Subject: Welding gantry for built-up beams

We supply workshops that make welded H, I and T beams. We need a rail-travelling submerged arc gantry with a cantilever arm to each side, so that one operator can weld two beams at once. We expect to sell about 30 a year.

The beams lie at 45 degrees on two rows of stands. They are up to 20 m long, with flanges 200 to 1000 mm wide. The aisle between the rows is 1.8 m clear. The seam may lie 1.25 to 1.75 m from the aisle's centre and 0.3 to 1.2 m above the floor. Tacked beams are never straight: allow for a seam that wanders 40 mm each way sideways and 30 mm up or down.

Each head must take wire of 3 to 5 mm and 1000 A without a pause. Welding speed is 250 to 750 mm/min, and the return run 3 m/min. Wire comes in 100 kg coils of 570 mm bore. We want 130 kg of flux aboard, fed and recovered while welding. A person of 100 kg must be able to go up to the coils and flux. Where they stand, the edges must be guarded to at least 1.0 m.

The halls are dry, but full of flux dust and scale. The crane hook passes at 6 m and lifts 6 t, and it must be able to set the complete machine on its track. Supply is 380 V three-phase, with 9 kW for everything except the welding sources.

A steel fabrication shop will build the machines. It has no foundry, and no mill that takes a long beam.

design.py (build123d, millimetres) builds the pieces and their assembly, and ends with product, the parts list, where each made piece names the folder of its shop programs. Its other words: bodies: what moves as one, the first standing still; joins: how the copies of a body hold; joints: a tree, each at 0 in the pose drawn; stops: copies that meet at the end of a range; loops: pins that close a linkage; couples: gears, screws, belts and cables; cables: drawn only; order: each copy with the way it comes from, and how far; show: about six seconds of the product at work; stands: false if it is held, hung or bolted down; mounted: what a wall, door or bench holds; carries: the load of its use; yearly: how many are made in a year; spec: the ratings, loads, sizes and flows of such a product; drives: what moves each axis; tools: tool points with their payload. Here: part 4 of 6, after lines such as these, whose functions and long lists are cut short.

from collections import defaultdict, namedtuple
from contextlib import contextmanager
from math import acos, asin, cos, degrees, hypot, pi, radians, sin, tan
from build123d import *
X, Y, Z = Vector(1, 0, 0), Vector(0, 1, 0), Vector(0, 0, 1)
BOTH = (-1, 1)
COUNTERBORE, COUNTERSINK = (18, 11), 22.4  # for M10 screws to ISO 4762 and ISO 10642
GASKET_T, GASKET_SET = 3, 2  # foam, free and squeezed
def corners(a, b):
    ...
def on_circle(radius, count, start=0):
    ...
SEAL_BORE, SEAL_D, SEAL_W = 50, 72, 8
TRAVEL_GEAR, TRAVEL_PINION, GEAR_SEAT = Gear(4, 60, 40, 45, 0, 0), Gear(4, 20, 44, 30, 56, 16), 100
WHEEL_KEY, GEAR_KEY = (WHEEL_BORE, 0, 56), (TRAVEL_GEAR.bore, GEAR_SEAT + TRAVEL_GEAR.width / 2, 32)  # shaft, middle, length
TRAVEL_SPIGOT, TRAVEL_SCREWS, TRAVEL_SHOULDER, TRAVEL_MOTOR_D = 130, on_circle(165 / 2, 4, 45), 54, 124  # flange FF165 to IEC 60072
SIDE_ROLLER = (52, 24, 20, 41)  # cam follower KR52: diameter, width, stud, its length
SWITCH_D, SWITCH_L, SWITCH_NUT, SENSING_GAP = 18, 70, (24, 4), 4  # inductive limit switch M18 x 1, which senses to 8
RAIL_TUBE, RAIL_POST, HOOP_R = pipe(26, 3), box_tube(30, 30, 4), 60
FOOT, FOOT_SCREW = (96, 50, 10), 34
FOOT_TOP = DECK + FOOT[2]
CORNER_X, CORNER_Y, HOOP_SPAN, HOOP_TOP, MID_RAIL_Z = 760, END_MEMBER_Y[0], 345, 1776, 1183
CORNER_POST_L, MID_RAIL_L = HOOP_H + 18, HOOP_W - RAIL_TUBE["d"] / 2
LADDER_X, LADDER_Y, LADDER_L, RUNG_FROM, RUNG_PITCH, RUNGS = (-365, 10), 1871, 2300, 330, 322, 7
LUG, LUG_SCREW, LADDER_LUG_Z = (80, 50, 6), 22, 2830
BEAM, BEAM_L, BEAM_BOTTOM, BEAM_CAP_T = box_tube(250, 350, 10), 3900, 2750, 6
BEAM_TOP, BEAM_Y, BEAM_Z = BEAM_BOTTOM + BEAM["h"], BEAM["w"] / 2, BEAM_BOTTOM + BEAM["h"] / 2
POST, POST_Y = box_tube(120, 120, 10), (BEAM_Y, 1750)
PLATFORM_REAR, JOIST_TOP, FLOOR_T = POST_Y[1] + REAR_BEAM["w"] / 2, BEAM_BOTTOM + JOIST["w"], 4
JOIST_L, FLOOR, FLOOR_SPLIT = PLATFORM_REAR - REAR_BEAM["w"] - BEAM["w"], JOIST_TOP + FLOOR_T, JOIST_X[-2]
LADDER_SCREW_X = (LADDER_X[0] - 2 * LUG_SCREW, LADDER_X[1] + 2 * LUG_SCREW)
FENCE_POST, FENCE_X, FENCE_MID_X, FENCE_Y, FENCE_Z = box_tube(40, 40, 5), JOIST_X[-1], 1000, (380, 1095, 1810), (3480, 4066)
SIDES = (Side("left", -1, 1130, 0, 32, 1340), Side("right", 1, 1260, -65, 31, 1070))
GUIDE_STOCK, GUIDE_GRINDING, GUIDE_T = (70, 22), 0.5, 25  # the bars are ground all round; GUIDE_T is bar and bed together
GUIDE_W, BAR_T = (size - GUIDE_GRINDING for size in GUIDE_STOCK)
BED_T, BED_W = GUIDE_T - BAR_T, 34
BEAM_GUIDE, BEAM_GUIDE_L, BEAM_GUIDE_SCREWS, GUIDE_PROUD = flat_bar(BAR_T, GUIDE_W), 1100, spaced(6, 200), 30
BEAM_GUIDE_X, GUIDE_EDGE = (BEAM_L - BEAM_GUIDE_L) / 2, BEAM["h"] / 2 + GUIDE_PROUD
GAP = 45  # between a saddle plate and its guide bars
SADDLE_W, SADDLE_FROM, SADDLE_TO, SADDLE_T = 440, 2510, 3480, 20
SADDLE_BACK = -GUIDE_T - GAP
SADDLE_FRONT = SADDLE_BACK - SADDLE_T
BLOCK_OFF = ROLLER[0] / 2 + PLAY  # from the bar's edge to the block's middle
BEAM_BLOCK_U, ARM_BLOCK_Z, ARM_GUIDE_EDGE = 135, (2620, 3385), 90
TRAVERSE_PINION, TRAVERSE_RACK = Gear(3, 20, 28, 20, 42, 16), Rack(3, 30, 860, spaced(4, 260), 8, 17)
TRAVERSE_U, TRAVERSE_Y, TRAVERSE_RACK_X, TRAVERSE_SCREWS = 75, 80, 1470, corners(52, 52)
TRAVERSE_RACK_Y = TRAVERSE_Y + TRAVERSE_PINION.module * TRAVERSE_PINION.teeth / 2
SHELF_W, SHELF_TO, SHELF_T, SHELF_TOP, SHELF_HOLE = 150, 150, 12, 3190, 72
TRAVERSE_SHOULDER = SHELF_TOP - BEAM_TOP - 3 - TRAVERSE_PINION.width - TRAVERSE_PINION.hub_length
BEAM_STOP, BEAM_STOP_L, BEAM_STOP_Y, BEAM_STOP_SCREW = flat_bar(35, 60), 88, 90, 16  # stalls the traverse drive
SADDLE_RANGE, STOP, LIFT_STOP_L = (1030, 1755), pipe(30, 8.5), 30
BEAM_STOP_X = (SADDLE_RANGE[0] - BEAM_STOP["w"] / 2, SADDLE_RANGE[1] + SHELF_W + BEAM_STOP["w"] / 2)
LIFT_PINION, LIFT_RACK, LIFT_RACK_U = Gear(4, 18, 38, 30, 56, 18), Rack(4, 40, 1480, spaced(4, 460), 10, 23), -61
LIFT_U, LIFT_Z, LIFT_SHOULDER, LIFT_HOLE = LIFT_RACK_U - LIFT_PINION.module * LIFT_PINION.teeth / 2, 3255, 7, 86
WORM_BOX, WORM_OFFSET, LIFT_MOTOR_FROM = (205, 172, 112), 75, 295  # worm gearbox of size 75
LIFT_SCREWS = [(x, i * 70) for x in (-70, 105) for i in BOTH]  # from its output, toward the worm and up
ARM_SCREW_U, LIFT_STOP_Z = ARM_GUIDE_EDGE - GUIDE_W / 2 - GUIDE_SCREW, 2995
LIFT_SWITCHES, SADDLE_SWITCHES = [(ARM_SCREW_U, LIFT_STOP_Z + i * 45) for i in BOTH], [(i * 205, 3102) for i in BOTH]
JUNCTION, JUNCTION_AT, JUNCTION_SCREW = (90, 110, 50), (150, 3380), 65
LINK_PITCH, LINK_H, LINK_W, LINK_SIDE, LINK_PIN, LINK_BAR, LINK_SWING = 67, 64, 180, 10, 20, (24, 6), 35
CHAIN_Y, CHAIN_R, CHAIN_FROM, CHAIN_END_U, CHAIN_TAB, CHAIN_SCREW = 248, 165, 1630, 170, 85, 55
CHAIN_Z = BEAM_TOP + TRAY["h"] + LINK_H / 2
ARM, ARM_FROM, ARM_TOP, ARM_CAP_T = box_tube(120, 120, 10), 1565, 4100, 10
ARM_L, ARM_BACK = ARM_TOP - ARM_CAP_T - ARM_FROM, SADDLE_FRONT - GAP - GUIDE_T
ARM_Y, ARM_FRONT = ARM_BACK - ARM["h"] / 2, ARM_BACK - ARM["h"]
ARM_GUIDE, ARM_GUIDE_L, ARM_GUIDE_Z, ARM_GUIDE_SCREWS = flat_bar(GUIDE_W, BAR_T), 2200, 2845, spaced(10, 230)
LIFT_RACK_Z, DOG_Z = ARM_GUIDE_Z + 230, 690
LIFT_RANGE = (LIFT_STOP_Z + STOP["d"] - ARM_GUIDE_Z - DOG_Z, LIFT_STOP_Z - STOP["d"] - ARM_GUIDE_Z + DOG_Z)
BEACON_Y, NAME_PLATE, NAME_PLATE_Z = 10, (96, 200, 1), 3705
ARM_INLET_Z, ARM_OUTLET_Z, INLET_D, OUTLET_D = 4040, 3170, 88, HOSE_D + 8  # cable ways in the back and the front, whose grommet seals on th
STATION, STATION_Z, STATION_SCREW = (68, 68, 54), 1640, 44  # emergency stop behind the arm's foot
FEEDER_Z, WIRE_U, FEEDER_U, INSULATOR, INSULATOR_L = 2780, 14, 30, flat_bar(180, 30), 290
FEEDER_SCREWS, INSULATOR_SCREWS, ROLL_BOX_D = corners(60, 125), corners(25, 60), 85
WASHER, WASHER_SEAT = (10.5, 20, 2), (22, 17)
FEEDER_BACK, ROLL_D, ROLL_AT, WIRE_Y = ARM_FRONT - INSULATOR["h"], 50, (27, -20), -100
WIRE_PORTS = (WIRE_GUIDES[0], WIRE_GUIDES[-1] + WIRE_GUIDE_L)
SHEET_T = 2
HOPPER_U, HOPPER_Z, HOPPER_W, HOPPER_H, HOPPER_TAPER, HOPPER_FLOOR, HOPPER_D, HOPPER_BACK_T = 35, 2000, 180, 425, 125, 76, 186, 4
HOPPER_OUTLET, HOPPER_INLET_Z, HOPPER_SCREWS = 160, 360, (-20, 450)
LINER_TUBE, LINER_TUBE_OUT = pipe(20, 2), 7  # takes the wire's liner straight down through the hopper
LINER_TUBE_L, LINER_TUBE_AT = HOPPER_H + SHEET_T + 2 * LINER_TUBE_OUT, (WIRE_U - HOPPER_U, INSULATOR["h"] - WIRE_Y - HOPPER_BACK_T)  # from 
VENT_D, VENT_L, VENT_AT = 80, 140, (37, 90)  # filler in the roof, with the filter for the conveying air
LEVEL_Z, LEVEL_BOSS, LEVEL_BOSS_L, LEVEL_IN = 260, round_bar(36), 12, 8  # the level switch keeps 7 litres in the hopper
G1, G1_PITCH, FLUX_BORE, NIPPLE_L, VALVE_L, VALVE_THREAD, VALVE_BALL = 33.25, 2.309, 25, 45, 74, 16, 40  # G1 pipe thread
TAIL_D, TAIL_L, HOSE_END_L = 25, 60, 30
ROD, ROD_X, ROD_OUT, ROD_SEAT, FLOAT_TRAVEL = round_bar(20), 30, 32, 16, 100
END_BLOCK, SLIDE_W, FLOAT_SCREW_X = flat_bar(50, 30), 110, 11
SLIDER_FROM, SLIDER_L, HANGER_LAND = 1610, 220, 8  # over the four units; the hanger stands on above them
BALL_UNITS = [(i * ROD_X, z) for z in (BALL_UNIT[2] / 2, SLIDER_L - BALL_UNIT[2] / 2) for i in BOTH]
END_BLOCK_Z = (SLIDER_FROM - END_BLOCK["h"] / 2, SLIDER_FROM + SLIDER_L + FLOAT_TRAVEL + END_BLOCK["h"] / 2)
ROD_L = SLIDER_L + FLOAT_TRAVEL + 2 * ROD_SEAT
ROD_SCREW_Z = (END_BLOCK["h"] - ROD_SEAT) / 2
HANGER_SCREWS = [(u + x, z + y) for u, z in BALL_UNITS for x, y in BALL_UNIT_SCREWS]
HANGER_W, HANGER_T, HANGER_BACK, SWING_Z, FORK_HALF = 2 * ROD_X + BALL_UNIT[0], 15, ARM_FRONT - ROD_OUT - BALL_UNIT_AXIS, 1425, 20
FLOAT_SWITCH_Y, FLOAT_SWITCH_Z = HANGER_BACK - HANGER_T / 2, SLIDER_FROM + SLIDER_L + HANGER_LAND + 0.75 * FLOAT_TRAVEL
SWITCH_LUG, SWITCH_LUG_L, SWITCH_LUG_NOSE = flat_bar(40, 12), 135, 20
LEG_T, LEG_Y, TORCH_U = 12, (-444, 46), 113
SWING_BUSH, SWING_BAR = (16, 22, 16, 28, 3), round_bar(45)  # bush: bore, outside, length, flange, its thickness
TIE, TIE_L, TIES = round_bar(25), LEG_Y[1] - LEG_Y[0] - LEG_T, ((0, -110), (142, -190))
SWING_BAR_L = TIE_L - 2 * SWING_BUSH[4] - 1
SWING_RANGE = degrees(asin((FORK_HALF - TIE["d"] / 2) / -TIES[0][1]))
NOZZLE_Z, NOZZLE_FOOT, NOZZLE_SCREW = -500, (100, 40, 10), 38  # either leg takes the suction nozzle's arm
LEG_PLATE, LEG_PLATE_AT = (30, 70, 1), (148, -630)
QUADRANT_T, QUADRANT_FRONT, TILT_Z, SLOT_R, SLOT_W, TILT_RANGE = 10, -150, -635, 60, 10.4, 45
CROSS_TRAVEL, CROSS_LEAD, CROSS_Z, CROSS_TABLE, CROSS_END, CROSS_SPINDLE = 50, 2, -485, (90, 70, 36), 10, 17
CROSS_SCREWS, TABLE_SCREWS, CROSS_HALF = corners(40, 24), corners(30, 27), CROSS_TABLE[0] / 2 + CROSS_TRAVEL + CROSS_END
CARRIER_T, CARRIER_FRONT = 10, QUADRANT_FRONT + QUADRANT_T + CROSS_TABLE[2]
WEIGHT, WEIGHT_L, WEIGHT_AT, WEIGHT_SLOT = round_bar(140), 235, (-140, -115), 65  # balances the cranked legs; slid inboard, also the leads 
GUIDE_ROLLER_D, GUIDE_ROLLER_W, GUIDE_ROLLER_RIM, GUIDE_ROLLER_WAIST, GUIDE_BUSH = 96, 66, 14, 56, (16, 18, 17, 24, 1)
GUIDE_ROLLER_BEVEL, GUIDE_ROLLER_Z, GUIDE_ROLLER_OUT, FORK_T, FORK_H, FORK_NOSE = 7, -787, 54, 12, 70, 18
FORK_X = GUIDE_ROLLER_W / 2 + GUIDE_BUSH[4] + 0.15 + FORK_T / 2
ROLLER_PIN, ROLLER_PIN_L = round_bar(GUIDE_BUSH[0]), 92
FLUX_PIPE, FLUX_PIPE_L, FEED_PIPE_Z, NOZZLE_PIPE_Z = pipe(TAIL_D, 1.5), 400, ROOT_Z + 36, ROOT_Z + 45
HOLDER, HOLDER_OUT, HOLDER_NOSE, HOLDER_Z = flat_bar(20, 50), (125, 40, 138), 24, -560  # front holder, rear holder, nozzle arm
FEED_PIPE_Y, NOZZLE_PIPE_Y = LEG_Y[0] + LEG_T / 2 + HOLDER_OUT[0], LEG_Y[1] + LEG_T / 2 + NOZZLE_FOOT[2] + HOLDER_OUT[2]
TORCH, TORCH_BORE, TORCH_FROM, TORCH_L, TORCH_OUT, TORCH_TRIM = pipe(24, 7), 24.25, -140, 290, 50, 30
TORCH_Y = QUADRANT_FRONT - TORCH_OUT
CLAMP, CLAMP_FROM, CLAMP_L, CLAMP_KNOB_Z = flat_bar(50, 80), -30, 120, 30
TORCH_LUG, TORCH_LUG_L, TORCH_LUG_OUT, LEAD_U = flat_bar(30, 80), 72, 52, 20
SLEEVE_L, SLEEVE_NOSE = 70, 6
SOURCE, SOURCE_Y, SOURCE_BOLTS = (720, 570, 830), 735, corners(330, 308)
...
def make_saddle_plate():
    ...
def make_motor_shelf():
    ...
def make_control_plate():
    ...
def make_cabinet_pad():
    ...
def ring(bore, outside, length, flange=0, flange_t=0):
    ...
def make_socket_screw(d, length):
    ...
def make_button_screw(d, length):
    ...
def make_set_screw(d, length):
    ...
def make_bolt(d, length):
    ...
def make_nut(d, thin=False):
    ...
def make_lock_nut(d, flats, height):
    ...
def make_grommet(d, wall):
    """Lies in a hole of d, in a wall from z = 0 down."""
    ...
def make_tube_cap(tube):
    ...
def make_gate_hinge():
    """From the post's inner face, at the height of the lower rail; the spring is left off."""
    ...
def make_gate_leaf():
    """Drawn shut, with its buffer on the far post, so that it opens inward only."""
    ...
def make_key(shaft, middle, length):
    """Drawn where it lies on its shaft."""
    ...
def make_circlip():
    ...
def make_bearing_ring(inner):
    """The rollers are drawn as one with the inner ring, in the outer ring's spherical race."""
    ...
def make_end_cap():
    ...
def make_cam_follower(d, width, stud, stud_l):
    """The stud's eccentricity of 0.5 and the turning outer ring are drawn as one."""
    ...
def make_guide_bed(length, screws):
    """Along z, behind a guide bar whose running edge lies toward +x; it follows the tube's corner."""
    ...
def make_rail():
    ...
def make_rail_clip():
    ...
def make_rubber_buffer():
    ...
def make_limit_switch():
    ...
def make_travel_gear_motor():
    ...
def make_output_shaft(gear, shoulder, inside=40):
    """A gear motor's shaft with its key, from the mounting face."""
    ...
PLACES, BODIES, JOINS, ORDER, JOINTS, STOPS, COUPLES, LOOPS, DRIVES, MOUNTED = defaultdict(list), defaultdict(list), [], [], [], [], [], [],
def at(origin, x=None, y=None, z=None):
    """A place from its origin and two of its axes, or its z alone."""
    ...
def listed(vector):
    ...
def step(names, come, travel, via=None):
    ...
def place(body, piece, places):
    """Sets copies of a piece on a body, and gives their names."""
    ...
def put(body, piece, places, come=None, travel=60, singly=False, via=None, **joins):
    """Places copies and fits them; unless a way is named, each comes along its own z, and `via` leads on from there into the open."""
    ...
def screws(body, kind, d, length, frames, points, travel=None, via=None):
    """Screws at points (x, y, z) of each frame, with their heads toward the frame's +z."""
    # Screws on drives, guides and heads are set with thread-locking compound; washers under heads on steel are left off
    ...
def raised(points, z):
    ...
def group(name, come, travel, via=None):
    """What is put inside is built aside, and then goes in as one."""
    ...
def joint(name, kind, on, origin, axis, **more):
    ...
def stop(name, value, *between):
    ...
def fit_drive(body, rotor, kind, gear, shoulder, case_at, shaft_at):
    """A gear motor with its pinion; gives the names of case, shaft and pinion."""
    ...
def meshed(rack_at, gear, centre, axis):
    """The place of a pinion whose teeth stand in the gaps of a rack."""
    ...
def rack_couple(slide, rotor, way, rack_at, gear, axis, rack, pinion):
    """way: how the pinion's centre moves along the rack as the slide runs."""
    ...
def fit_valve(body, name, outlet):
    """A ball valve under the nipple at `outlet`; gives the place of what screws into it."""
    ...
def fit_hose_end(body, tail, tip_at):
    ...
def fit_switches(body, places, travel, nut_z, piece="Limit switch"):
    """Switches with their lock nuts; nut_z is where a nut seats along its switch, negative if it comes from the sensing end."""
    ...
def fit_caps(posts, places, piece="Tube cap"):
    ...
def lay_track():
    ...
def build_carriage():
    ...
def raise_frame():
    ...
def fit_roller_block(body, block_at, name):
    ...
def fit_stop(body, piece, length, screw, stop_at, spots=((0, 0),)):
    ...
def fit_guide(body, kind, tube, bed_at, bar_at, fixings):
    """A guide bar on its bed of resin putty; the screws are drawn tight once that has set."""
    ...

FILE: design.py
def hang_saddle(side):
    s, body, out = side.s, side.name + " saddle", X * side.s

    def on(u, y, z):
        return s * (side.x + u), y, z

    for j in BOTH:
        x, z = s * BEAM_GUIDE_X, BEAM_Z + j * (GUIDE_EDGE - GUIDE_W / 2)
        fit_guide("carriage", "Beam", "Crossbeam-1", at((x, -BED_T, z), x=Z * j, y=Y), at((x, -BED_T - BAR_T / 2, z), y=Y, z=Z * j), BEAM_GUIDE_SCREWS)
    rack_at = at((s * TRAVERSE_RACK_X, TRAVERSE_RACK_Y, BEAM_TOP + TRAVERSE_RACK.side / 2), y=-Y, z=Z)
    rack = put("carriage", "Traverse rack", rack_at)
    screws("carriage", "Socket screw", 8, 40, rack_at, [(x, -TRAVERSE_RACK.back, TRAVERSE_RACK.side / 2) for x in TRAVERSE_RACK.screws])
    with group(body, out, BEAM_L / 2 + SADDLE_W / 2 + 20 - side.x):
        plate = put(body, "Saddle plate", at(on(0, SADDLE_BACK - SADDLE_T / 2, SADDLE_FROM), x=out, y=Z))
        shelf = put(body, "Motor shelf", at(on(TRAVERSE_U, TRAVERSE_Y, SHELF_TOP - SHELF_T / 2), x=out, y=Y), Y, weld=plate)
        put(body, "Shelf gusset", [at(on(TRAVERSE_U + i * 55, SADDLE_BACK, SHELF_TOP), x=Y, y=Z) for i in BOTH], Z, weld=(plate, shelf))
        for k, (i, j) in enumerate(corners(1, 1)):
            fit_roller_block(body, at(on(i * BEAM_BLOCK_U, SADDLE_BACK, BEAM_Z + j * (GUIDE_EDGE + BLOCK_OFF)), y=Z * j, z=Y), f"{body} block {k + 1}")
            fit_roller_block(body, at(on(i * (ARM_GUIDE_EDGE + BLOCK_OFF), SADDLE_FRONT, ARM_BLOCK_Z[j > 0]), y=out * i, z=-Y), f"{side.name} arm block {k + 1}")
        pin = put(body, "Stop pin", at(on(ARM_SCREW_U, SADDLE_FRONT, LIFT_STOP_Z), z=-Y))[0]
        screws(body, "Socket screw", 12, 50, at(on(ARM_SCREW_U, SADDLE_BACK, LIFT_STOP_Z), z=Y), [(0, 0, 0)])
        fit_switches(body, [at(on(u, SADDLE_FRONT, z), z=Y) for u, z in LIFT_SWITCHES], 25, SADDLE_T)  # they see the heads of the arm's stops
        fit_switches(body, [at(on(u, -GUIDE_T - SENSING_GAP, z), z=-Y) for u, z in SADDLE_SWITCHES], 65, SENSING_GAP - GAP)  # they see the guide bar end
        box_at = at(on(JUNCTION_AT[0], SADDLE_BACK, JUNCTION_AT[1]), y=Z, z=Y)
        put(body, "Junction box", box_at)
        screws(body, "Button screw", 6, 12, box_at, [(0, i * JUNCTION_SCREW, 4) for i in BOTH])
    centre = on(TRAVERSE_U, TRAVERSE_Y, SHELF_TOP)
    with group(body + " drive", Z, 95):
        drive = fit_drive(body, body + " pinion", "Traverse", TRAVERSE_PINION, TRAVERSE_SHOULDER, at(centre, x=-Y, z=-Z), meshed(rack_at, TRAVERSE_PINION, centre, -Z))
    screws(body, "Socket screw", 8, 20, at(centre), raised(TRAVERSE_SCREWS, 10))
    travel = [x - side.x for x in SADDLE_RANGE]
    joint(body, "slide", "carriage", on(0, -GUIDE_T / 2, BEAM_Z), out, range=travel)
    rack_couple(body, body + " pinion", out, rack_at, TRAVERSE_PINION, -Z, rack[0], drive[2])
    DRIVES.append({"joint": body, "by": drive[:2], "rated": 2400, "peak": 5000, "speed": 22, "brake": True})  # the peak is the motor's stall
    lower_arm(side, pin)
    for x, value in zip(BEAM_STOP_X, travel):
        block = fit_stop("carriage", "Saddle stop", BEAM_STOP_L, (12, 100), at((s * x, BEAM_STOP_Y, BEAM_TOP)), [(0, i * BEAM_STOP_SCREW) for i in BOTH])
        stop(body, value, shelf[0], block)


def on_arm(side, u, y, z):
    return side.s * (side.x + u), y, z + side.drop


def lower_arm(side, pin):
    s, body, saddle, out = side.s, side.name + " arm", side.name + " saddle", X * side.s

    def on(u, y, z):
        return on_arm(side, u, y, z)

    guide_back = ARM_BACK + GUIDE_T
    rack_at = at(on(LIFT_RACK_U, guide_back + LIFT_RACK.side / 2, LIFT_RACK_Z), y=-out, z=Y)
    with group(body, Z, SADDLE_TO - ARM_FROM - side.drop):
        arm = put(body, "Arm", at(on(0, ARM_Y, ARM_FROM)))
        put(body, "Arm cap", at(on(0, ARM_Y, ARM_TOP - ARM_CAP_T / 2), x=out, y=Y), Z, weld=arm)
        put(body, "Switch lug", at(on(-(ARM["w"] + SWITCH_LUG["h"]) / 2, FLOAT_SWITCH_Y, FLOAT_SWITCH_Z)), -out, weld=arm)
        put(body, "Inlet grommet", at(on(0, ARM_BACK, ARM_INLET_Z), z=Y), travel=16, snap=arm)
        put(body, "Outlet grommet", [at(on(0, ARM_FRONT, z), z=-Y) for z in ARM_OUTLETS], travel=16, snap=arm)
        for i in BOTH:
            u, y = i * (ARM_GUIDE_EDGE - GUIDE_W / 2), ARM_BACK + BED_T
            fit_guide(body, "Arm", arm, at(on(u, y, ARM_GUIDE_Z), x=out * i, y=-Y), at(on(u, y + BAR_T / 2, ARM_GUIDE_Z), x=out * i, y=Y), ARM_GUIDE_SCREWS)
        rack = put(body, "Lift rack", rack_at)
        screws(body, "Sunk screw", 10, 60, rack_at, [(x, -LIFT_RACK.back, LIFT_RACK.side / 2) for x in LIFT_RACK.screws])
        upper = fit_stop(body, "Lift stop", LIFT_STOP_L, (12, 50), at(on(ARM_SCREW_U, guide_back, ARM_GUIDE_Z + DOG_Z), z=Y))
    lower = fit_stop(body, "Lift stop", LIFT_STOP_L, (12, 50), at(on(ARM_SCREW_U, guide_back, ARM_GUIDE_Z - DOG_Z), z=Y))
    centre = Vector(s * (side.x + LIFT_U), SADDLE_BACK, LIFT_Z)
    with group(body + " drive", Y, 70):
        drive = fit_drive(saddle, body + " pinion", "Lift", LIFT_PINION, LIFT_SHOULDER, at(centre + Y * WORM_BOX[2] / 2, x=-out, y=Z), meshed(rack_at, LIFT_PINION, centre, -Y))
    screws(saddle, "Socket screw", 10, 130, at(centre, x=-out, z=Y), raised(LIFT_SCREWS, WORM_BOX[2]))
    travel = [z - side.drop for z in LIFT_RANGE]
    joint(body, "slide", saddle, (s * side.x, ARM_BACK + GUIDE_T / 2, LIFT_STOP_Z), Z, range=travel)
    stop(body, travel[0], upper, pin)
    stop(body, travel[1], lower, pin)
    rack_couple(body, body + " pinion", -Z, rack_at, LIFT_PINION, -Y, rack[0], drive[2])
    DRIVES.append({"joint": body, "by": drive[:2], "rated": 4500, "peak": 6000, "speed": 17.5, "brake": True})  # the peak is the inverter's torque limit

    put(body, "Name plate", at(on(0, ARM_FRONT - NAME_PLATE[2] / 2, NAME_PLATE_Z), y=Z, z=-Y), glue=arm)
    station_at = at(on(0, ARM_BACK, STATION_Z), y=Z, z=Y)
    step(place(body, "Stop station", station_at) + place(body, "Stop station head", station_at), Y, 60)
    screws(body, "Button screw", 6, 12, station_at, [(0, i * STATION_SCREW, 4) for i in BOTH])
    put(body, "Feeder insulator", at(on(WIRE_U + FEEDER_U, ARM_FRONT - INSULATOR["h"] / 2, FEEDER_Z), x=out, y=Y), -Y)
    seat = at(on(0, FEEDER_BACK + WASHER_SEAT[1], FEEDER_Z), y=Z, z=-Y)
    put(body, "Washer M10", [seat * Pos(x, y) for x, y in INSULATOR_SCREWS], travel=20)
    screws(body, "Socket screw", 10, 25, seat, raised(INSULATOR_SCREWS, WASHER[2]))
    roll_at, roll = at(on(WIRE_U + ROLL_AT[0], FEEDER_BACK - ROLL_BOX_D, FEEDER_Z + ROLL_AT[1]), z=-Y), side.name + " wire feed"
    feeder = place(body, f"{side.name.capitalize()} wire feeder", at(on(WIRE_U, FEEDER_BACK, FEEDER_Z))) + place(roll, "Drive roll", roll_at)
    step(feeder, -Y, 60)
    screws(body, "Socket screw", 10, 110, at(on(WIRE_U + FEEDER_U, FEEDER_BACK, FEEDER_Z), y=Z, z=-Y), raised(FEEDER_SCREWS, ROLL_BOX_D))
    put(body, "Liner coupling", [at(on(WIRE_U, FEEDER_BACK + WIRE_Y, FEEDER_Z + z), z=Z * i) for z, i in zip(WIRE_PORTS, BOTH)], travel=20)
    joint(roll, "hinge", body, roll_at.position, Y * -s)
    DRIVES.append({"joint": roll, "by": feeder, "rated": 25, "peak": 40, "speed": 190})  # 5 m of wire a minute

    wall_y, roof_z = ARM_FRONT - HOPPER_BACK_T, HOPPER_Z + HOPPER_H + SHEET_T
    wall_at = at(on(HOPPER_U, wall_y, HOPPER_Z), y=Z, z=-Y)
    outlet = wall_at * at((0, SHEET_T, HOPPER_OUTLET), x=Z, z=-Y)
    with group(side.name + " hopper", -Y, 60):
        floor = put(body, "Hopper floor", at(on(HOPPER_U, wall_y - HOPPER_D / 2, HOPPER_Z + SHEET_T / 2), x=out, y=-Y))
        put(body, "Weld nipple", outlet, weld=floor)
        walls = put(body, "Hopper side", [wall_at, wall_at * at((0, 0, HOPPER_D), y=Y, z=-Z)], Z, weld=floor)
        walls += put(body, "Hopper back", at(on(HOPPER_U, ARM_FRONT - HOPPER_BACK_T / 2, HOPPER_Z), x=out, y=Z), Y, weld=(floor, *walls))
        walls += put(body, "Hopper front", wall_at * Pos(0, 0, HOPPER_D + SHEET_T / 2), weld=(floor, *walls[:2]))
        put(body, "Level boss", wall_at * Pos(0, LEVEL_Z, HOPPER_D + SHEET_T), weld=walls[-1])
        roof = put(body, "Hopper roof", at(on(HOPPER_U, wall_y - (HOPPER_D + SHEET_T) / 2, roof_z - SHEET_T / 2), x=out, y=-Y), Z, weld=tuple(walls))
        put(body, "Liner tube", at(on(WIRE_U, FEEDER_BACK + WIRE_Y, HOPPER_Z - LINER_TUBE_OUT)), Z, LINER_TUBE_L, weld=(floor, roof))
    screws(body, "Socket screw", 8, 12, at(on(0, ARM_FRONT - HOPPER_BACK_T, HOPPER_Z), y=Z, z=-Y), [(0, z, 0) for z in HOPPER_SCREWS])
    put(body, "Hopper vent", at(on(HOPPER_U + VENT_AT[0], wall_y - VENT_AT[1], roof_z)), travel=VENT_L + 5, via=Y * -250, press=roof)
    fit_switches(body, [wall_at * Pos(0, LEVEL_Z, HOPPER_D - LEVEL_IN)], 25, LEVEL_IN + SHEET_T + LEVEL_BOSS_L, "Level switch")
    tail_at = fit_valve(body, side.name + " hopper valve", outlet)
    fit_hose_end(body, put(body, "Hose tail", tail_at, travel=20), tail_at * Pos(0, 0, TAIL_L))


def hang_tracker(side):
    arm, slide, frame = (f"{side.name} {part}" for part in ("arm", "float", "tracker"))
    out, rod_y, middle = X * side.s, ARM_FRONT - ROD_OUT, sum(LEG_Y) / 2

    def on(u, y, z):
        return on_arm(side, u, y, z)

    def fit_pipe(y, z, holder_z):
        pipe_at = at(on(TORCH_U, y, SWING_Z + z), x=out, z=Z)
        fit_hose_end(frame, put(frame, "Flux pipe", pipe_at, -Z, 200), pipe_at * Pos(0, 0, FLUX_PIPE_L))
        screws(frame, "Set screw", 8, 10, at(on(TORCH_U, y + FLUX_PIPE["d"] / 2, SWING_Z + holder_z), z=Y), [(0, 0, 10)], 20, out * 300)

    block_at = [at(on(0, ARM_FRONT - END_BLOCK["w"] / 2, z), y=Y, z=Z * -i) for z, i in zip(END_BLOCK_Z, BOTH)]
    with group(slide, -Y, 60):
        blocks = put(arm, "Float block", block_at[0])
        put(arm, "Float rod", [at(on(i * ROD_X, rod_y, SLIDER_FROM - ROD_SEAT)) for i in BOTH], Z, 20)
        units = [put(slide, "Ball unit", at(on(u, rod_y, SLIDER_FROM + z)), Z, ROD_L)[0] for u, z in BALL_UNITS]
        blocks += put(arm, "Float block", block_at[1], Z, 20)
        screws(arm, "Set screw", 8, 8, [location * at((0, END_BLOCK["w"] / 2 - ROD_OUT - ROD["d"] / 2, ROD_SCREW_Z), z=-Y) for location in block_at], [(i * ROD_X, 0, 8) for i in BOTH], 14)
    screws(arm, "Socket screw", 10, 50, [at(on(0, ARM_FRONT - END_BLOCK["w"] + COUNTERBORE[1], z), z=-Y) for z in END_BLOCK_Z], [(i * FLOAT_SCREW_X, 0, 0) for i in BOTH])
    with group(slide + " hanger", -Y, 60):
        hanger = put(slide, "Float hanger", at(on(0, HANGER_BACK - HANGER_T / 2, SWING_Z), y=Z, z=-Y))
        put(slide, "Swing bar", at(on(0, middle, SWING_Z)), Y, 110, weld=hanger)
    screws(slide, "Socket screw", 6, 25, at(on(0, HANGER_BACK - HANGER_T, SLIDER_FROM), y=Z, z=-Y), raised(HANGER_SCREWS, 0))
    fit_switches(arm, [at(on(-ARM["w"] / 2, FLOAT_SWITCH_Y, FLOAT_SWITCH_Z), z=-out)], 20, SWITCH_LUG["h"])
    joint(slide, "slide", arm, on(0, rod_y, SLIDER_FROM + SLIDER_L / 2), Z, range=[0, FLOAT_TRAVEL], holds_by="load")
    for value, unit, block in zip((0, FLOAT_TRAVEL), units[::2], blocks):
        stop(slide, value, unit, block)

    with group(frame, -Z, 120):
        carrier = put(frame, "Torch carrier", at(on(0, CARRIER_FRONT + CARRIER_T / 2, SWING_Z), x=out, y=Z))
        ties = put(frame, "Tie bar", [at(on(u, LEG_Y[0] + LEG_T / 2, SWING_Z + z), z=Y) for u, z in TIES], -Y, 200, weld=carrier)
        legs = []
        for y, way, holder in zip(LEG_Y, BOTH, ("Front pipe holder", "Rear pipe holder")):
            legs += put(frame, "Tracker leg", at(on(0, y, SWING_Z), x=out, y=Z), Y * way, weld=tuple(ties))
            behind = y + LEG_T / 2
            for i, cheek in zip(BOTH, ("Tapped fork", "Roller fork")):
                put(frame, cheek, at(on(TORCH_U + i * FORK_X, behind + GUIDE_ROLLER_OUT, SWING_Z + GUIDE_ROLLER_Z), x=Y, y=Z), Y, weld=legs[-1])
            put(frame, holder, at(on(TORCH_U, y - way * LEG_T / 2, SWING_Z + HOLDER_Z), y=Y * -way, z=Z), Z, 30, weld=legs[-1])
        put(frame, "Leg plate", at(on(LEG_PLATE_AT[0], LEG_Y[0] - (LEG_T + LEG_PLATE[2]) / 2, SWING_Z + LEG_PLATE_AT[1]), y=Z, z=-Y), glue=legs[0])
        for leg, y, way, end in zip(legs, LEG_Y, BOTH, ("front", "rear")):
            put(frame, "Swing bush", at(on(0, y - way * (LEG_T / 2 + SWING_BUSH[4]), SWING_Z), z=Y * way), Y * -way, 20, press=leg)
            roller, hub = f"{side.name} {end} guide roller", at(on(TORCH_U, y + LEG_T / 2 + GUIDE_ROLLER_OUT, SWING_Z + GUIDE_ROLLER_Z), z=out)
            with group(roller, -Z, 80):
                wheel = put(roller, "Guide roller", hub)
                for i in BOTH:
                    put(roller, "Roller bush", hub * at((0, 0, i * (GUIDE_ROLLER_W / 2 + GUIDE_BUSH[4])), z=Z * -i), out * i, 25, press=wheel)
            put(frame, "Roller pin", hub, travel=100)
            screws(frame, "Set screw", 6, 8, at(hub.position - out * FORK_X + Y * ROLLER_PIN["d"] / 2, z=Y), [(0, 0, 8)], 14)
            joint(roller, "hinge", frame, hub.position, -X)
        foot_at = at(on(TORCH_U, LEG_Y[1] + LEG_T / 2, SWING_Z + NOZZLE_Z), y=Z, z=Y)
        foot = put(frame, "Nozzle foot", foot_at * Pos(0, 0, NOZZLE_FOOT[2] / 2))
        put(frame, "Nozzle arm", at(foot_at.position + Y * NOZZLE_FOOT[2]), Y, weld=foot)
        screws(frame, "Socket screw", 8, 20, foot_at, [(i * NOZZLE_SCREW, 0, NOZZLE_FOOT[2]) for i in BOTH])
        fit_pipe(FEED_PIPE_Y, FEED_PIPE_Z, HOLDER_Z)
        fit_pipe(NOZZLE_PIPE_Y, NOZZLE_PIPE_Z, NOZZLE_Z)
        weight_at = at(on(WEIGHT_AT[0], CARRIER_FRONT, SWING_Z + WEIGHT_AT[1]))
        put(frame, "Balance weight", weight_at, -out)
        screws(frame, "Bolt", 16, 35, weight_at * at((0, CARRIER_T, 0), z=Y), [(0, 0, 0)])
    put(slide, "Swing pin", [at(on(0, middle + i * SWING_BAR_L / 2, SWING_Z), z=Y * i) for i in BOTH], travel=42)  # set with thread-locking compound, like the tilt pin
    joint(frame, "hinge", slide, on(0, middle, SWING_Z), Y, range=[-round(SWING_RANGE, 2), round(SWING_RANGE, 2)], holds_by="load")
    for i in BOTH:
        stop(frame, i * round(SWING_RANGE, 2), ties[0], hanger[0])


def fit_torch(side):
    frame, cross, crank, tilt, torch = (f"{side.name} {part}" for part in ("tracker", "cross slide", "cross wheel", "torch tilt", "torch"))
    out, pivot = X * side.s, SWING_Z + TILT_Z

    def on(y, z, u=0):
        return on_arm(side, TORCH_U + u, y, z)

    base_at, wheel_at = at(on(CARRIER_FRONT, SWING_Z + CROSS_Z), x=out, z=-Y), at(on(CARRIER_FRONT - CROSS_SPINDLE, SWING_Z + CROSS_Z, CROSS_HALF + 0.05), z=out)
    base, table, wheel = place(frame, "Cross slide base", base_at) + place(cross, "Cross slide table", base_at) + place(crank, "Cross slide wheel", wheel_at)
    step([base, table, wheel], out, 200)
    screws(frame, "Socket screw", 8, 20, base_at * Rot(180, 0, 0), raised(CROSS_SCREWS, CARRIER_T), via=out * 200)
    joint(cross, "slide", frame, wheel_at.position - out * CROSS_HALF, out, range=[-CROSS_TRAVEL, CROSS_TRAVEL], holds_by=[base, table])
    joint(crank, "hinge", frame, wheel_at.position, out)
    COUPLES.append({"follows": crank, "drive": cross, "ratio": -360 / CROSS_LEAD, "between": [wheel, table], "unit": True})
    for i in BOTH:
        stop(cross, i * CROSS_TRAVEL, table, base)
    quadrant = put(cross, "Torch quadrant", at(on(QUADRANT_FRONT + QUADRANT_T / 2, pivot), x=out, y=Z), -Y, 15, via=out * 200)
    screws(cross, "Socket screw", 6, 20, base_at, raised(TABLE_SCREWS, CROSS_TABLE[2] + QUADRANT_T), via=out * 200)

    clamp = put(tilt, "Torch clamp", at(on(QUADRANT_FRONT - CLAMP["h"] / 2, pivot + CLAMP_FROM)), out)
    put(tilt, "Tilt pin", at(on(QUADRANT_FRONT, pivot), z=Y), travel=30)
    knob = put(tilt, "Tilt knob", at(on(QUADRANT_FRONT + QUADRANT_T, pivot + SLOT_R), z=Y), travel=32)
    joint(tilt, "hinge", cross, on(QUADRANT_FRONT, pivot), Y, range=[-TILT_RANGE, TILT_RANGE], holds_by=[knob[0], quadrant[0]])
    for i in BOTH:
        stop(tilt, i * TILT_RANGE, knob[0], quadrant[0])
    lug_z = pivot + TORCH_FROM + TORCH_L - TORCH_LUG["w"] / 2
    with group(torch, Z, 235, out * 400):
        tube = put(torch, "Torch tube", at(on(TORCH_Y, pivot + TORCH_FROM)))
        lug = put(torch, "Torch lug", at(on(TORCH_Y - TORCH_LUG_OUT, lug_z)), solder=tube)
    terminals = [at(on(TORCH_Y - TORCH_LUG_OUT, lug_z, i * LEAD_U), y=Z, z=-Y) for i in BOTH]
    put(torch, "Cable lug", terminals, out, 200)
    screws(torch, "Bolt", 12, 25, terminals, [(0, 0, 5)], via=out * 200)
    sleeve_at = at(on(TORCH_Y, pivot + CLAMP_FROM - TORCH_TRIM - SLEEVE_L))
    sleeve = put(torch, "Torch sleeve", sleeve_at, -Z, 90)
    screws(torch, "Set screw", 5, 10, sleeve_at * at((0, -TORCH["d"] / 2, SLEEVE_L - 15), z=-Y), [(0, 0, 10)])
    put(torch, "Liner coupling", at(on(TORCH_Y, pivot + TORCH_FROM + TORCH_L)), travel=20, via=out * 200)
    put(torch, "Contact tip", at(on(TORCH_Y, pivot + TORCH_FROM)), -Z, 20)
    knob = put(tilt, "Torch knob", at(on(TORCH_Y - TORCH["d"] / 2 - 20, pivot + CLAMP_KNOB_Z), z=-Y), travel=20)
    joint(torch, "slide", tilt, on(TORCH_Y, pivot + CLAMP_KNOB_Z), Z, range=[-TORCH_TRIM, TORCH_TRIM], holds_by=[knob[0], tube[0]])
    stop(torch, -TORCH_TRIM, lug[0], clamp[0])
    stop(torch, TORCH_TRIM, sleeve[0], clamp[0])


def chain_run(side):
    """(distance from the middle, z, heading) of each pin: out along the tray, round the loop, and back inward up a straight slope to the arm."""
    end = (side.x + CHAIN_END_U, ARM_TOP + side.drop + LINK_H / 2)

    def pins(flat, climb):
        x, z, run = CHAIN_FROM, CHAIN_Z, []
        for k in range(side.links):
            heading = min(max(((k + 0.5) * LINK_PITCH - flat) / CHAIN_R, 0), climb)
            run.append((x, z, heading))
            x, z = x + LINK_PITCH * cos(heading), z + LINK_PITCH * sin(heading)
        return run + [(x, z, pi)]

    flat, climb = 550, 2.5
    for _ in range(20):
        (x, z, _), (x1, z1, _), (x2, z2, _) = pins(flat, climb)[-1], pins(flat + 0.01, climb)[-1], pins(flat, climb + 1e-5)[-1]
        area = (x1 - x) * (z2 - z) - (x2 - x) * (z1 - z)
        flat += 0.01 * ((end[0] - x) * (z2 - z) - (x2 - x) * (end[1] - z)) / area
        climb += 1e-5 * ((x1 - x) * (end[1] - z) - (end[0] - x) * (z1 - z)) / area
    return pins(flat, climb)


def link_name(side, k):
    return f"{side.name} chain link {k + 1}"


def link_places(side):
    return [at((side.s * x, CHAIN_Y, z), x=Vector(side.s * cos(a), 0, sin(a)), z=Vector(-side.s * sin(a), 0, cos(a))) for x, z, a in chain_run(side)]


def hang_chain(side):
    *links, head = link_places(side)
    foot, arm = at((side.s * CHAIN_FROM, CHAIN_Y, CHAIN_Z), x=X * side.s, z=Z), side.name + " arm"
    names, before, headings = place("carriage", "Chain fixed end", foot), "carriage", [0] + [degrees(a) for _, _, a in chain_run(side)]
    for k, location in enumerate(links):
        names += place(link_name(side, k), "Chain link", location)
        bend = round(headings[k + 1] - headings[k], 1)
        joint(link_name(side, k), "hinge", before, location.position, Y * -side.s, limp=True, range=[-LINK_SWING - bend if k else 0, LINK_SWING - bend])
        before = link_name(side, k)
    LOOPS.append({"between": [before, arm], "at": listed(head.position), "axis": listed(Y)})
    ORDER.extend({"put": [name], "in_place": "opened"} for name in names + place(arm, "Chain moving end", head))  # bought joined, and laid in as one length
    screws("carriage", "Button screw", 6, 12, foot, [(-CHAIN_TAB, i * CHAIN_SCREW, LINK_BAR[1] - LINK_H / 2) for i in BOTH])
    screws(arm, "Button screw", 6, 12, head * Rot(180, 0, 0), [(CHAIN_TAB, i * CHAIN_SCREW, LINK_BAR[1] - LINK_H / 2) for i in BOTH])


def bolt_down(frame, points, grip):
    screws("carriage", "Bolt", 12, 25 if grip <= 8 else 30, frame, raised(points, grip))
    put("carriage", "Nut M12", [frame * at((x, y, -FLOOR_T), z=-Z) for x, y in points], travel=25)


def mast_place(s):
    lean = radians(MAST_LEAN)
    return at((s * REEL_POST_X, REEL_Y, REEL_POST_TOP + GUIDE_ARM_T), x=Vector(s * cos(lean), 0, sin(lean)), z=Vector(-s * sin(lean), 0, cos(lean)))


def fit_flux_unit(side):
    c, out = "carriage", X * side.s
    stand, top = at((side.s * VESSEL_X, VESSEL_Y, FLOOR), x=out, z=Z), at((side.s * VESSEL_X, VESSEL_Y, VESSEL_TOP))
    outlet, sieve_at = at((side.s * VESSEL_X, VESSEL_Y, CONE_Z + SHEET_T), x=out, z=-Z), stand * Pos(0, 0, SIEVE_Z - FLOOR)
    with group(side.name + " flux vessel", Z, 60):
        shell = put(c, "Vessel shell", stand * Pos(0, 0, VESSEL_FROM - FLOOR))
        cone = put(c, "Vessel cone", stand * Pos(0, 0, CONE_Z - FLOOR), -Z, weld=shell)
        put(c, "Weld nipple", outlet, weld=cone)
        ledge = put(c, "Sieve ledge", sieve_at * Pos(0, 0, -LEDGE[2] / 2), travel=150, weld=shell)
        rim = put(c, "Vessel rim", top * Pos(0, 0, -RIM_T / 2), weld=shell)
        legs = put(c, "Vessel leg", [stand * Rot(0, 0, a) * Pos((VESSEL_D + VESSEL_LEG["w"]) / 2, 0, VESSEL_BASE[2]) for a in (60, 180, 300)], -Z, weld=shell)
        put(c, "Vessel base", stand * Pos(0, 0, VESSEL_BASE[2] / 2), -Z, weld=tuple(legs))
        rotary_at, rotor = fit_valve(c, side.name + " vessel valve", outlet), side.name + " flux rotor"
        rotor_at = rotary_at * Pos(0, 0, ROTOR_Z)
        rotary = place(c, "Rotary valve", rotary_at) + place(rotor, "Valve rotor", rotor_at)
        step(rotary, -Z, 20)
        joint(rotor, "hinge", c, rotor_at.position, X)
        DRIVES.append({"joint": rotor, "by": rotary, "rated": 20, "peak": 40, "speed": 90})
        tee = put(c, "Feed tee", rotary_at * Pos(0, 0, ROTARY_L - VALVE_THREAD), travel=20)
        for i in BOTH:
            fit_hose_end(c, tee, at((side.s * VESSEL_X, VESSEL_Y + i * TEE_L / 2, TEE_Z), z=Y * i))
    bolt_down(stand, VESSEL_BOLTS, VESSEL_BASE[2])
    put(c, "Slag sieve", sieve_at, travel=150, rests=ledge)
    put(c, "Lid gasket", top * Pos(0, 0, GASKET_T / 2), glue=rim)
    with group(side.name + " vessel lid", Z, 60):
        lid = put(c, "Vessel lid", top * Pos(0, 0, GASKET_SET + LID_T / 2))
        for i in BOTH:
            stub_at = top * Pos(0, i * VESSEL_INLET, GASKET_SET)
            fit_hose_end(c, put(c, "Hose stub", stub_at, weld=lid), stub_at * Pos(0, 0, STUB_L))
    put(c, "Lid knob", [top * Pos(x, y, GASKET_SET + LID_T) for x, y in LID_KNOBS], travel=22)

    stand = at((side.s * BIN_X, BIN_Y, FLOOR))
    foot, seat = stand * Pos(0, 0, BIN_BASE[2]), stand * Pos(0, 0, BLOWER_Z - FLOOR) * Rot(0, 0, -90 * side.s)
    with group(side.name + " dust bin", Z, 60):
        base = put(c, "Bin base", stand * Pos(0, 0, BIN_BASE[2] / 2))
        wall = put(c, "Dust bin", foot, weld=base)
        put(c, "Blower seat", seat * Pos(0, 0, -BLOWER_SEAT_T / 2), weld=wall)
        stub_at = foot * at((0, BIN["h"] / 2 - BIN["wall"], BIN_INLET_Z), z=Y)
        fit_hose_end(c, put(c, "Hose stub", stub_at, weld=wall), stub_at * Pos(0, 0, STUB_L))
        put(c, "Bin plug", foot * at((0, -BIN["h"] / 2, BIN_PLUG_Z), z=-Y), travel=12, snap=wall)  # pulls out, to empty the dust
    bolt_down(stand, BIN_BOLTS, BIN_BASE[2])
    put(c, "Dust filter", seat, travel=210)  # lifts out once the blower's four screws are off
    with group(side.name + " blower", Z, 60):
        fit_hose_end(c, put(c, "Suction blower", seat), seat * at((0, *BLOWER_PORT), z=Y))
    screws(c, "Socket screw", 8, 20, seat, raised(BLOWER_SCREWS, 10))


def fill_platform():
    c = "carriage"
    for side in SIDES:
        stand = at((side.s * side.source, SOURCE_Y, FLOOR))
        put(c, "Welding source", stand)
        bolt_down(stand, SOURCE_BOLTS, 5)
        fit_flux_unit(side)
    stand = at((0, REEL_Y, FLOOR))
    with group("reel stand", Z, 60):
        base = put(c, "Reel base", stand * Pos(0, 0, REEL_BASE[2] / 2))
        posts = put(c, "Reel post", [stand * Pos(s * REEL_POST_X, 0, REEL_BASE[2]) for s in BOTH], weld=base)
        put(c, "Reel tie", at((-REEL_TIE_L / 2, REEL_Y, REEL_TIE_Z), z=X), Y, weld=tuple(posts))
        arms = put(c, "Wire guide arm", [at((s * REEL_POST_X, REEL_Y, REEL_POST_TOP + GUIDE_ARM_T / 2), x=X * s, y=Y) for s in BOTH], Z, weld=posts)
        masts = put(c, "Wire mast", [mast_place(s) for s in BOTH], Z, weld=arms)
        put(c, "Reel spindle", [at((s * SPINDLE_FROM, REEL_Y, REEL_Z), z=X * s) for s in BOTH], weld=posts)
    bolt_down(stand, REEL_BOLTS, REEL_BASE[2])
    put(c, "Cable gland", [at((s * (REEL_POST_X + GUIDE_EYE[0]), REEL_Y + GUIDE_EYE[1], REEL_POST_TOP + GUIDE_ARM_T)) for s in BOTH], travel=15)
    put(c, "Wire eyelet", [at((mast_place(s) * Pos(0, 0, MAST_EYE)).position + Y * (RAIL_TUBE["d"] / 2 + EYELET[4]), z=-Y) for s in BOTH], Y, 35, glue=masts)
    put(c, "Mast cap", [mast_place(s) * Pos(0, 0, MAST_L) for s in BOTH], travel=14, press=masts)
    for side in SIDES:
        body, out = side.name + " reel", X * side.s
        hub = at((0, REEL_Y, REEL_Z), x=Vector(0, cos(radians(REEL_TURN)), sin(radians(REEL_TURN))), z=out)
        inside = REEL_FROM + BOSS_NECK_L
        ends = (hub * Pos(0, 0, REEL_FROM), hub * at((0, 0, REEL_TO), x=X, z=-Z))
        with group(body, out, 290):
            for k, end in enumerate(ends):
                with group(f"{body} {('inner', 'outer')[k]} flange", out, 20):
                    spider = put(body, "Reel spider", end * Pos(0, 0, BOSS_NECK_L - SPIDER_T / 2))
                    boss = put(body, "Reel boss", end, travel=30, weld=spider)
                    if k == 0:
                        put(body, "Reel pin", [hub * Pos(x, y, inside) for x, y in on_circle(REEL_PIN_R, SPIDER_ARMS)], weld=spider)
                    put(body, "Reel bush", end * Pos(0, 0, -REEL_BUSH[4]), -end.z_axis.direction, 30, press=boss)
            screws(body, "Socket screw", 8, 20, hub, raised(on_circle(REEL_PIN_R, SPIDER_ARMS), inside + REEL_PIN_L + SPIDER_T))
        put(c, "Brake washer", hub * Pos(0, 0, REEL_TO + REEL_BUSH[4]), travel=12)
        put(c, "Reel washer", hub * Pos(0, 0, SPINDLE_FROM + SPINDLE_L), travel=10)
        put(c, "Reel knob", hub * Pos(0, 0, SPINDLE_FROM + SPINDLE_L + REEL_WASHER[2]), travel=45)
        joint(body, "hinge", c, (hub * Pos(0, 0, (REEL_FROM + REEL_TO) / 2)).position, X)
    beacon_at = at(on_arm(SIDES[1], 0, ARM_Y + BEACON_Y, ARM_TOP))
    step(place("right arm", "Beacon base", beacon_at) + place("right arm", "Beacon lens", beacon_at), Z, 15)

def fit_guardrails():
    c, half = "carriage", RAIL_POST["w"] / 2
    for s in BOTH:
        corner = Vector(s * CORNER_X, CORNER_Y, FOOT_TOP)
        feet = [at(corner, x=Y, z=Z), at(corner + X * -s * HOOP_SPAN), at(corner + Y * HOOP_SPAN, x=Y, z=Z)]
        with group(f"{'left' if s < 0 else 'right'} guardrail", Z, 60):
            post = put(c, "Corner post", at(corner))
            hoops = []
            for way in (X * -s, Y):
                hoops += put(c, "Rail hoop", at(corner + way * HOOP_SPAN, x=-way, z=Z), way, weld=post)
                put(c, "Mid rail", at(corner + way * half + Z * (MID_RAIL_Z - FOOT_TOP), z=way), way.cross(Z), weld=(post, hoops[-1]))
            put(c, "Rail foot", [foot * Pos(0, 0, -FOOT[2] / 2) for foot in feet], -Z, weld=post + hoops)
            fit_caps(post, at(corner + Z * CORNER_POST_L))
        for foot, away in zip(feet, (X * s, -Y, X * s)):
            screws(c, "Socket screw", 8, 25, foot, [(i * FOOT_SCREW, 0, 0) for i in BOTH], via=away * 200)
    feet = [at((x, LADDER_Y, FOOT_TOP)) for x in LADDER_X]
    with group("ladder", Y, 80):
        stiles = put(c, "Ladder stile", feet, singly=True)
        put(c, "Ladder rung", [at((LADDER_X[0] + half, LADDER_Y, FOOT_TOP + RUNG_FROM + k * RUNG_PITCH), z=X) for k in range(RUNGS - 1)], Y, weld=tuple(stiles))
        put(c, "Rail foot", [foot * Pos(0, 0, -FOOT[2] / 2) for foot in feet], -Z, weld=stiles)
        put(c, "Ladder lug", [at((x + i * LUG_SCREW, PLATFORM_REAR + LUG[2] / 2, LADDER_LUG_Z), x=X * i, y=Z) for x, i in zip(LADDER_X, BOTH)], -Y, weld=stiles)
        fit_caps(stiles, [foot * Pos(0, 0, LADDER_L) for foot in feet])
    screws(c, "Socket screw", 8, 25, feet, [(i * FOOT_SCREW, 0, 0) for i in BOTH])
    screws(c, "Socket screw", 6, 12, [at((x, PLATFORM_REAR + LUG[2], LADDER_LUG_Z), z=Y) for x in LADDER_SCREW_X], [(0, 0, 0)])


def fit_glands(frames, wall):
    put("carriage", "Cable gland", frames, travel=15)
    put("carriage", "Gland nut", [frame * at((0, 0, -wall), z=-Z) for frame in frames], travel=25, via=Y * 250)


def fit_earth_stud(piece, cover_at, spot, cover):
    """On the inside of a cover."""
    stud_at = cover_at * at((*spot, 0), z=-Z)
    put("carriage", piece, stud_at, weld=cover)
    screws("carriage", "Button screw", 6, 12, stud_at, [(0, 0, PILLAR_L)])


def fit_controls():
    c = "carriage"
    for s in BOTH:
        seat = at((s * CONTROL_X, POST_Y[0] - POST["h"] / 2 - CONTROL_PLATE[2], CONTROL_Z), y=Z, z=-Y)
        put(c, "Welder control box", seat)
        screws(c, "Button screw", 6, 10, seat, raised(CONTROL_SCREWS, 3))
    cleats = [at((x, CLEAT_Y, BEAM_BOTTOM), y=Y, z=-Z) for x in CLEAT_X]
    put(c, "Cable clamp", cleats, travel=20)
    screws(c, "Button screw", 6, 12, cleats, [(0, CLEAT_SCREW, 2)])
    face, back = at((0, PANEL_FRONT, PANEL_Z), y=Z, z=-Y), at((0, PANEL_FRONT + PANEL[2], PANEL_Z), y=Z, z=Y)
    with group("panel", -Z, 60):
        case = put(c, "Panel case", back * Pos(0, 0, -PANEL[2]))
        rail_at = back * Pos(0, PANEL_RAIL_Z, SHEET_T + PILLAR_L - PANEL[2])
        put(c, "Panel pillar", [rail_at * Pos(x, y, -PILLAR_L) for x, y in ((-DIN_SCREW, 0), (DIN_SCREW, 0), PANEL_EARTH)], travel=PANEL[2], weld=case)
        ends = put(c, "Panel end", [at((0, PANEL_FRONT + (PANEL[2] + SHEET_T) / 2, PANEL_Z + i * (PANEL[1] - PANEL_END_T) / 2), z=Z * i) for i in BOTH], weld=case)
        strips = put(c, "Panel strip", [back * at((i * PANEL_STRIP_X, 0, -STRIP["h"] / 2), x=Y, z=Z) for i in BOTH], weld=case)
        strips += put(c, "Panel sill", [back * Pos(0, i * PANEL_SILL_Z, -STRIP["h"] / 2) for i in BOTH], weld=ends)
        stem = put(c, "Panel stem", at((0, STEM_Y, PANEL_TOP)), weld=ends[1])
        flange = put(c, "Stem flange", at((0, STEM_Y, BEAM_BOTTOM - STEM_FLANGE[2] / 2)), weld=stem)
        put(c, "Stem gusset", [at((i * STEM["w"] / 2, STEM_Y, PANEL_TOP + STEM_L), x=X * i, y=-Z) for i in BOTH], -Z, weld=(stem, flange))
        fit_glands([at((PANEL[0] / 2, PANEL_FRONT + depth, PANEL_Z + height), z=X) for height, depth in PANEL_GLANDS], SHEET_T)
        for piece, points in (("Signal lamp", LAMPS), ("Start button", UPPER_BUTTONS), ("Stop button", LOWER_BUTTONS), ("Speed knob", [SPEED_KNOB]), ("Emergency stop", [PANEL_STOP])):
            put(c, piece, [face * Pos(x, y) for x, y in points], travel=16)
        put(c, "Contact block", [face * Pos(x, y) for x, y in CONTROLS], Y, 16, via=Y * PANEL[2] - Z * 40)
        put(c, "Speed display", face * Pos(*DISPLAY_AT), travel=72, snap=case)
        with group("panel terminals", Y, PANEL[2]):
            put(c, "Terminal row", rail_at, -X, DIN_L, clamp=put(c, "DIN rail", rail_at))
        screws(c, "Button screw", 6, 12, rail_at, [(-DIN_SCREW, 0, 1), (DIN_SCREW, 0, 1), (*PANEL_EARTH, 0)])
        put(c, "Panel gasket", back * Pos(0, 0, GASKET_T / 2), glue=tuple(strips))
    cover_at = back * Pos(0, 0, GASKET_SET)
    screws(c, "Socket screw", 10, 20, at((0, STEM_Y, PANEL_TOP + STEM_L), z=-Z), raised(STEM_SCREWS, 0))
    with group("panel back", Y, 60):
        fit_earth_stud("Panel pillar", cover_at, PANEL_BACK_EARTH, put(c, "Panel back", cover_at * Pos(0, 0, SHEET_T / 2)))
    screws(c, "Button screw", 6, 12, cover_at, raised(PANEL_SCREWS, SHEET_T))

    middle, end_y = CABINET_FROM + CABINET[2] / 2, CABINET_FRONT + (CABINET[1] + SHEET_T) / 2
    back, chassis = at((CABINET_X, CABINET_FRONT + CABINET[1], middle), y=Z, z=Y), at((CABINET_X, CABINET_FRONT + SHEET_T + PILLAR_L, middle), y=Z, z=Y)
    with group("cabinet", -X, 60):
        wall = put(c, "Cabinet wall", at((CABINET_X, CABINET_FRONT, CABINET_FROM)))
        put(c, "Chassis pillar", [chassis * Pos(x, y, -PILLAR_L) for x, y in CHASSIS_SCREWS], weld=wall)
        roof = put(c, "Cabinet roof", at((CABINET_X, end_y, CABINET_FROM + CABINET[2] - CABINET_END_T / 2)), weld=wall)
        floor = put(c, "Gland plate", at((CABINET_X, end_y, CABINET_FROM + CABINET_END_T / 2)), -Z, weld=wall)
        put(c, "Chassis pillar", Pos(CABINET_EARTH) * Pos(0, 0, -PILLAR_L), weld=floor)
        screws(c, "Button screw", 6, 12, at(CABINET_EARTH), [(0, 0, 0)])
        strips = put(c, "Cabinet strip", [back * at((i * STRIP_X, 0, -STRIP["h"] / 2), x=Y, z=Z) for i in BOTH], weld=wall)
        strips += put(c, "Cabinet sill", [back * Pos(0, i * SILL_Z, -STRIP["h"] / 2) for i in BOTH], weld=floor + roof)
    pads = [at((CABINET_X + CABINET[0] / 2 - SHEET_T, POST_Y[1], CABINET_FROM + z), x=Y, z=-X) for z in CABINET_PAD_Z]
    screws(c, "Socket screw", 10, 20, pads, [(i * CABINET_SCREW, 0, 0) for i in BOTH])
    screws(c, "Bolt", 8, 16, pads[0], [(0, 0, 0)])
    with group("switchgear", Y, 240):
        put(c, "Chassis plate", chassis * Pos(0, 0, CHASSIS[2] / 2))
        for z, row in zip(DIN_Z, DIN_ROWS):
            rail_at = chassis * Pos(0, z, CHASSIS[2])
            rail = put(c, "DIN rail", rail_at, travel=10)
            screws(c, "Button screw", 6, 12, rail_at, [(i * DIN_SCREW, 0, 1) for i in BOTH])
            put(c, "Nut M6", [rail_at * at((i * DIN_SCREW, 0, -CHASSIS[2]), z=-Z) for i in BOTH], travel=10)
            x = -sum(SWITCHGEAR[name][0] + 2 for name in row) / 2
            for name in row:
                put(c, name, rail_at * Pos(x + SWITCHGEAR[name][0] / 2 + 1, 0, 0), -X, DIN_L / 2 - x + 2, clamp=rail)
                x += SWITCHGEAR[name][0] + 2
    screws(c, "Button screw", 6, 12, chassis, raised(CHASSIS_SCREWS, CHASSIS[2]))
    fit_glands([at((CABINET_X + x, end_y + y, CABINET_FROM), z=-Z) for x, y in CABINET_GLANDS], CABINET_END_T)
    put(c, "Cabinet gasket", back * Pos(0, 0, GASKET_T / 2), glue=tuple(strips))
    cover_at = back * Pos(0, 0, GASKET_SET)
    with group("cabinet cover", Y, 165):
        cover = put(c, "Cabinet cover", cover_at * Pos(0, 0, SHEET_T / 2))
        fit_earth_stud("Chassis pillar", cover_at, COVER_EARTH, cover)
        for piece, spot in (("Filter fan", FAN_AT), ("Outlet filter", AIR_OUTLET_AT)):
            put(c, piece, cover_at * Pos(*spot, SHEET_T), snap=cover)
        put(c, "Isolator handle", cover_at * Pos(*ISOLATOR_AT, SHEET_T), travel=165)
        put(c, "Handle nut", cover_at * at((*ISOLATOR_AT, 0), z=-Z), travel=165)
    screws(c, "Button screw", 6, 12, cover_at, raised(CABINET_SCREWS, SHEET_T))


lay_track()
build_carriage()
raise_frame()
for each in SIDES:
    hang_saddle(each)
    hang_tracker(each)
    fit_torch(each)
    hang_chain(each)
fill_platform()
fit_controls()
fit_guardrails()


def copies(piece, shape):
    return [location * shape for location in PLACES[piece]]


if __name__ == "__main__":
    assembly = Compound(children=[
        *copies("Rail", make_rail()),  # Rail
        *copies("Rail clip", make_rail_clip()),  # Rail clip
        *copies("Buffer base", make_buffer_base()),  # Buffer base
        *copies("Buffer post", make_buffer_post()),  # Buffer post
        *copies("Limit flag", make_limit_flag()),  # Limit flag
        *copies("Rubber buffer", make_rubber_buffer()),  # Rubber buffer
        *copies("Side beam", make_side_beam()),  # Side beam
        *copies("Front member", make_front_member()),  # Front member
        *copies("Rear member", make_rear_member()),  # Rear member
        *copies("Cross member", make_cross_member()),  # Cross member
        *copies("Wheel cheek", make_wheel_cheek()),  # Wheel cheek
        *copies("Motor plate", make_motor_plate()),  # Motor plate
        *copies("Roller hanger", make_roller_hanger()),  # Roller hanger
        *copies("Roller foot", make_roller_foot()),  # Roller foot
        *copies("Corner guard", make_corner_guard()),  # Corner guard
        *copies("Cover tab", make_cover_tab()),  # Cover tab
        *copies("Step pad", make_step_pad()),  # Step pad
        *copies("Post pad", make_post_pad()),  # Post pad
        *copies("Front deck", make_front_deck()),  # Front deck
        *copies("Middle deck", make_middle_deck()),  # Middle deck
        *copies("Rear deck", make_rear_deck()),  # Rear deck
        *copies("Deck grommet", make_grommet(*GROMMETS["Deck"])),  # Deck grommet
        *copies("Wheel", make_wheel()),  # Wheel
        *copies("Axle", make_axle()),  # Axle
        *copies("Wheel key", make_key(*WHEEL_KEY)),  # Wheel key
        *copies("Axle spacer", make_axle_spacer()),  # Axle spacer
        *copies("Bearing inner ring", make_bearing_ring(inner=True)),  # Bearing inner ring
        *copies("Bearing outer ring", make_bearing_ring(inner=False)),  # Bearing outer ring
        *copies("Bearing housing", make_bearing_housing()),  # Bearing housing
        *copies("End cap", make_end_cap()),  # End cap
        *copies("Socket screw M10x30", make_socket_screw(10, 30)),  # Socket screw M10x30
        *copies("Drive axle", make_drive_axle()),  # Drive axle
        *copies("Shaft seal", ring(SEAL_BORE, SEAL_D, SEAL_W)),  # Shaft seal
        *copies("Gear key", make_key(*GEAR_KEY)),  # Gear key
        *copies("Travel gear", make_travel_gear()),  # Travel gear
        *copies("Circlip", make_circlip()),  # Circlip
        *copies("Travel gear motor", make_travel_gear_motor()),  # Travel gear motor
        *copies("Travel motor shaft", make_output_shaft(TRAVEL_PINION, TRAVEL_SHOULDER)),  # Travel motor shaft
        *copies("Travel pinion", make_travel_pinion()),  # Travel pinion
        *copies("Set screw M8x10", make_set_screw(8, 10)),  # Set screw M8x10
        *copies("Socket screw M10x25", make_socket_screw(10, 25)),  # Socket screw M10x25
        *copies("Side roller", make_cam_follower(*SIDE_ROLLER)),  # Side roller
        *copies("Thin nut M20", make_nut(20, thin=True)),  # Thin nut M20
        *copies("Limit switch", make_limit_switch()),  # Limit switch
        *copies("Switch nut", make_lock_nut(SWITCH_D, *SWITCH_NUT)),  # Switch nut
        *copies("End cover", make_end_cover()),  # End cover
        *copies("Step tread", make_step_tread()),  # Step tread
        *copies("Step side", make_step_side()),  # Step side
        *copies("Socket screw M8x30", make_socket_screw(8, 30)),  # Socket screw M8x30
        *copies("Button screw M6x10", make_button_screw(6, 10)),  # Button screw M6x10
        *copies("Post", make_post()),  # Post
        *copies("Post flange", make_post_flange()),  # Post flange
        *copies("Gusset", make_gusset()),  # Gusset
        *copies("Brace", make_brace()),  # Brace
        *copies("Brace flange", make_brace_flange()),  # Brace flange
        *copies("Control plate", make_control_plate()),  # Control plate
        *copies("Bolt M16x35", make_bolt(16, 35)),  # Bolt M16x35
        *copies("Cabinet pad", make_cabinet_pad()),  # Cabinet pad
        *copies("Crossbeam", make_crossbeam()),  # Crossbeam
        *copies("Beam cap", make_beam_cap()),  # Beam cap
        *copies("Joist", make_joist()),  # Joist
        *copies("Short bearer", make_short_bearer()),  # Short bearer
        *copies("Long bearer", make_long_bearer()),  # Long bearer
        *copies("Rear beam", make_rear_beam()),  # Rear beam
        *copies("Brace pad", make_brace_pad()),  # Brace pad
        *copies("Chain tray", make_chain_tray()),  # Chain tray
        *copies("Inner floor", make_inner_floor()),  # Inner floor
        *copies("Outer floor", make_outer_floor()),  # Outer floor
        *copies("Fence foot", make_fence_foot()),  # Fence foot
        *copies("Fence post", make_fence_post()),  # Fence post
        *copies("Side rail", make_side_rail()),  # Side rail
        *copies("Short rear rail", make_short_rear_rail()),  # Short rear rail
        *copies("Outer rear rail", make_outer_rear_rail()),  # Outer rear rail
        *copies("Side toe board", make_side_toe_board()),  # Side toe board
        *copies("Short toe board", make_short_toe_board()),  # Short toe board
        *copies("Long toe board", make_long_toe_board()),  # Long toe board
        *copies("Fence cap", make_tube_cap(FENCE_POST)),  # Fence cap
        *copies("Gate hinge", make_gate_hinge()),  # Gate hinge
        *copies("Gate leaf", make_gate_leaf()),  # Gate leaf
        *copies("Floor grommet", make_grommet(*GROMMETS["Floor"])),  # Floor grommet
        *copies("Long rear rail", make_long_rear_rail()),  # Long rear rail
        *copies("Bolt M12x35", make_bolt(12, 35)),  # Bolt M12x35
        *copies("Beam guide", make_beam_guide()),  # Beam guide
        *copies("Beam bed", make_guide_bed(BEAM_GUIDE_L, BEAM_GUIDE_SCREWS)),  # Beam bed
        *copies("Socket screw M10x35", make_socket_screw(10, 35)),  # Socket screw M10x35
        *copies("Traverse rack", make_traverse_rack()),  # Traverse rack
        *copies("Socket screw M8x40", make_socket_screw(8, 40)),  # Socket screw M8x40
        *copies("Saddle plate", make_saddle_plate()),  # Saddle plate
        *copies("Motor shelf", make_motor_shelf()),  # Motor shelf
        *copies("Shelf gusset", make_gusset()),  # Shelf gusset
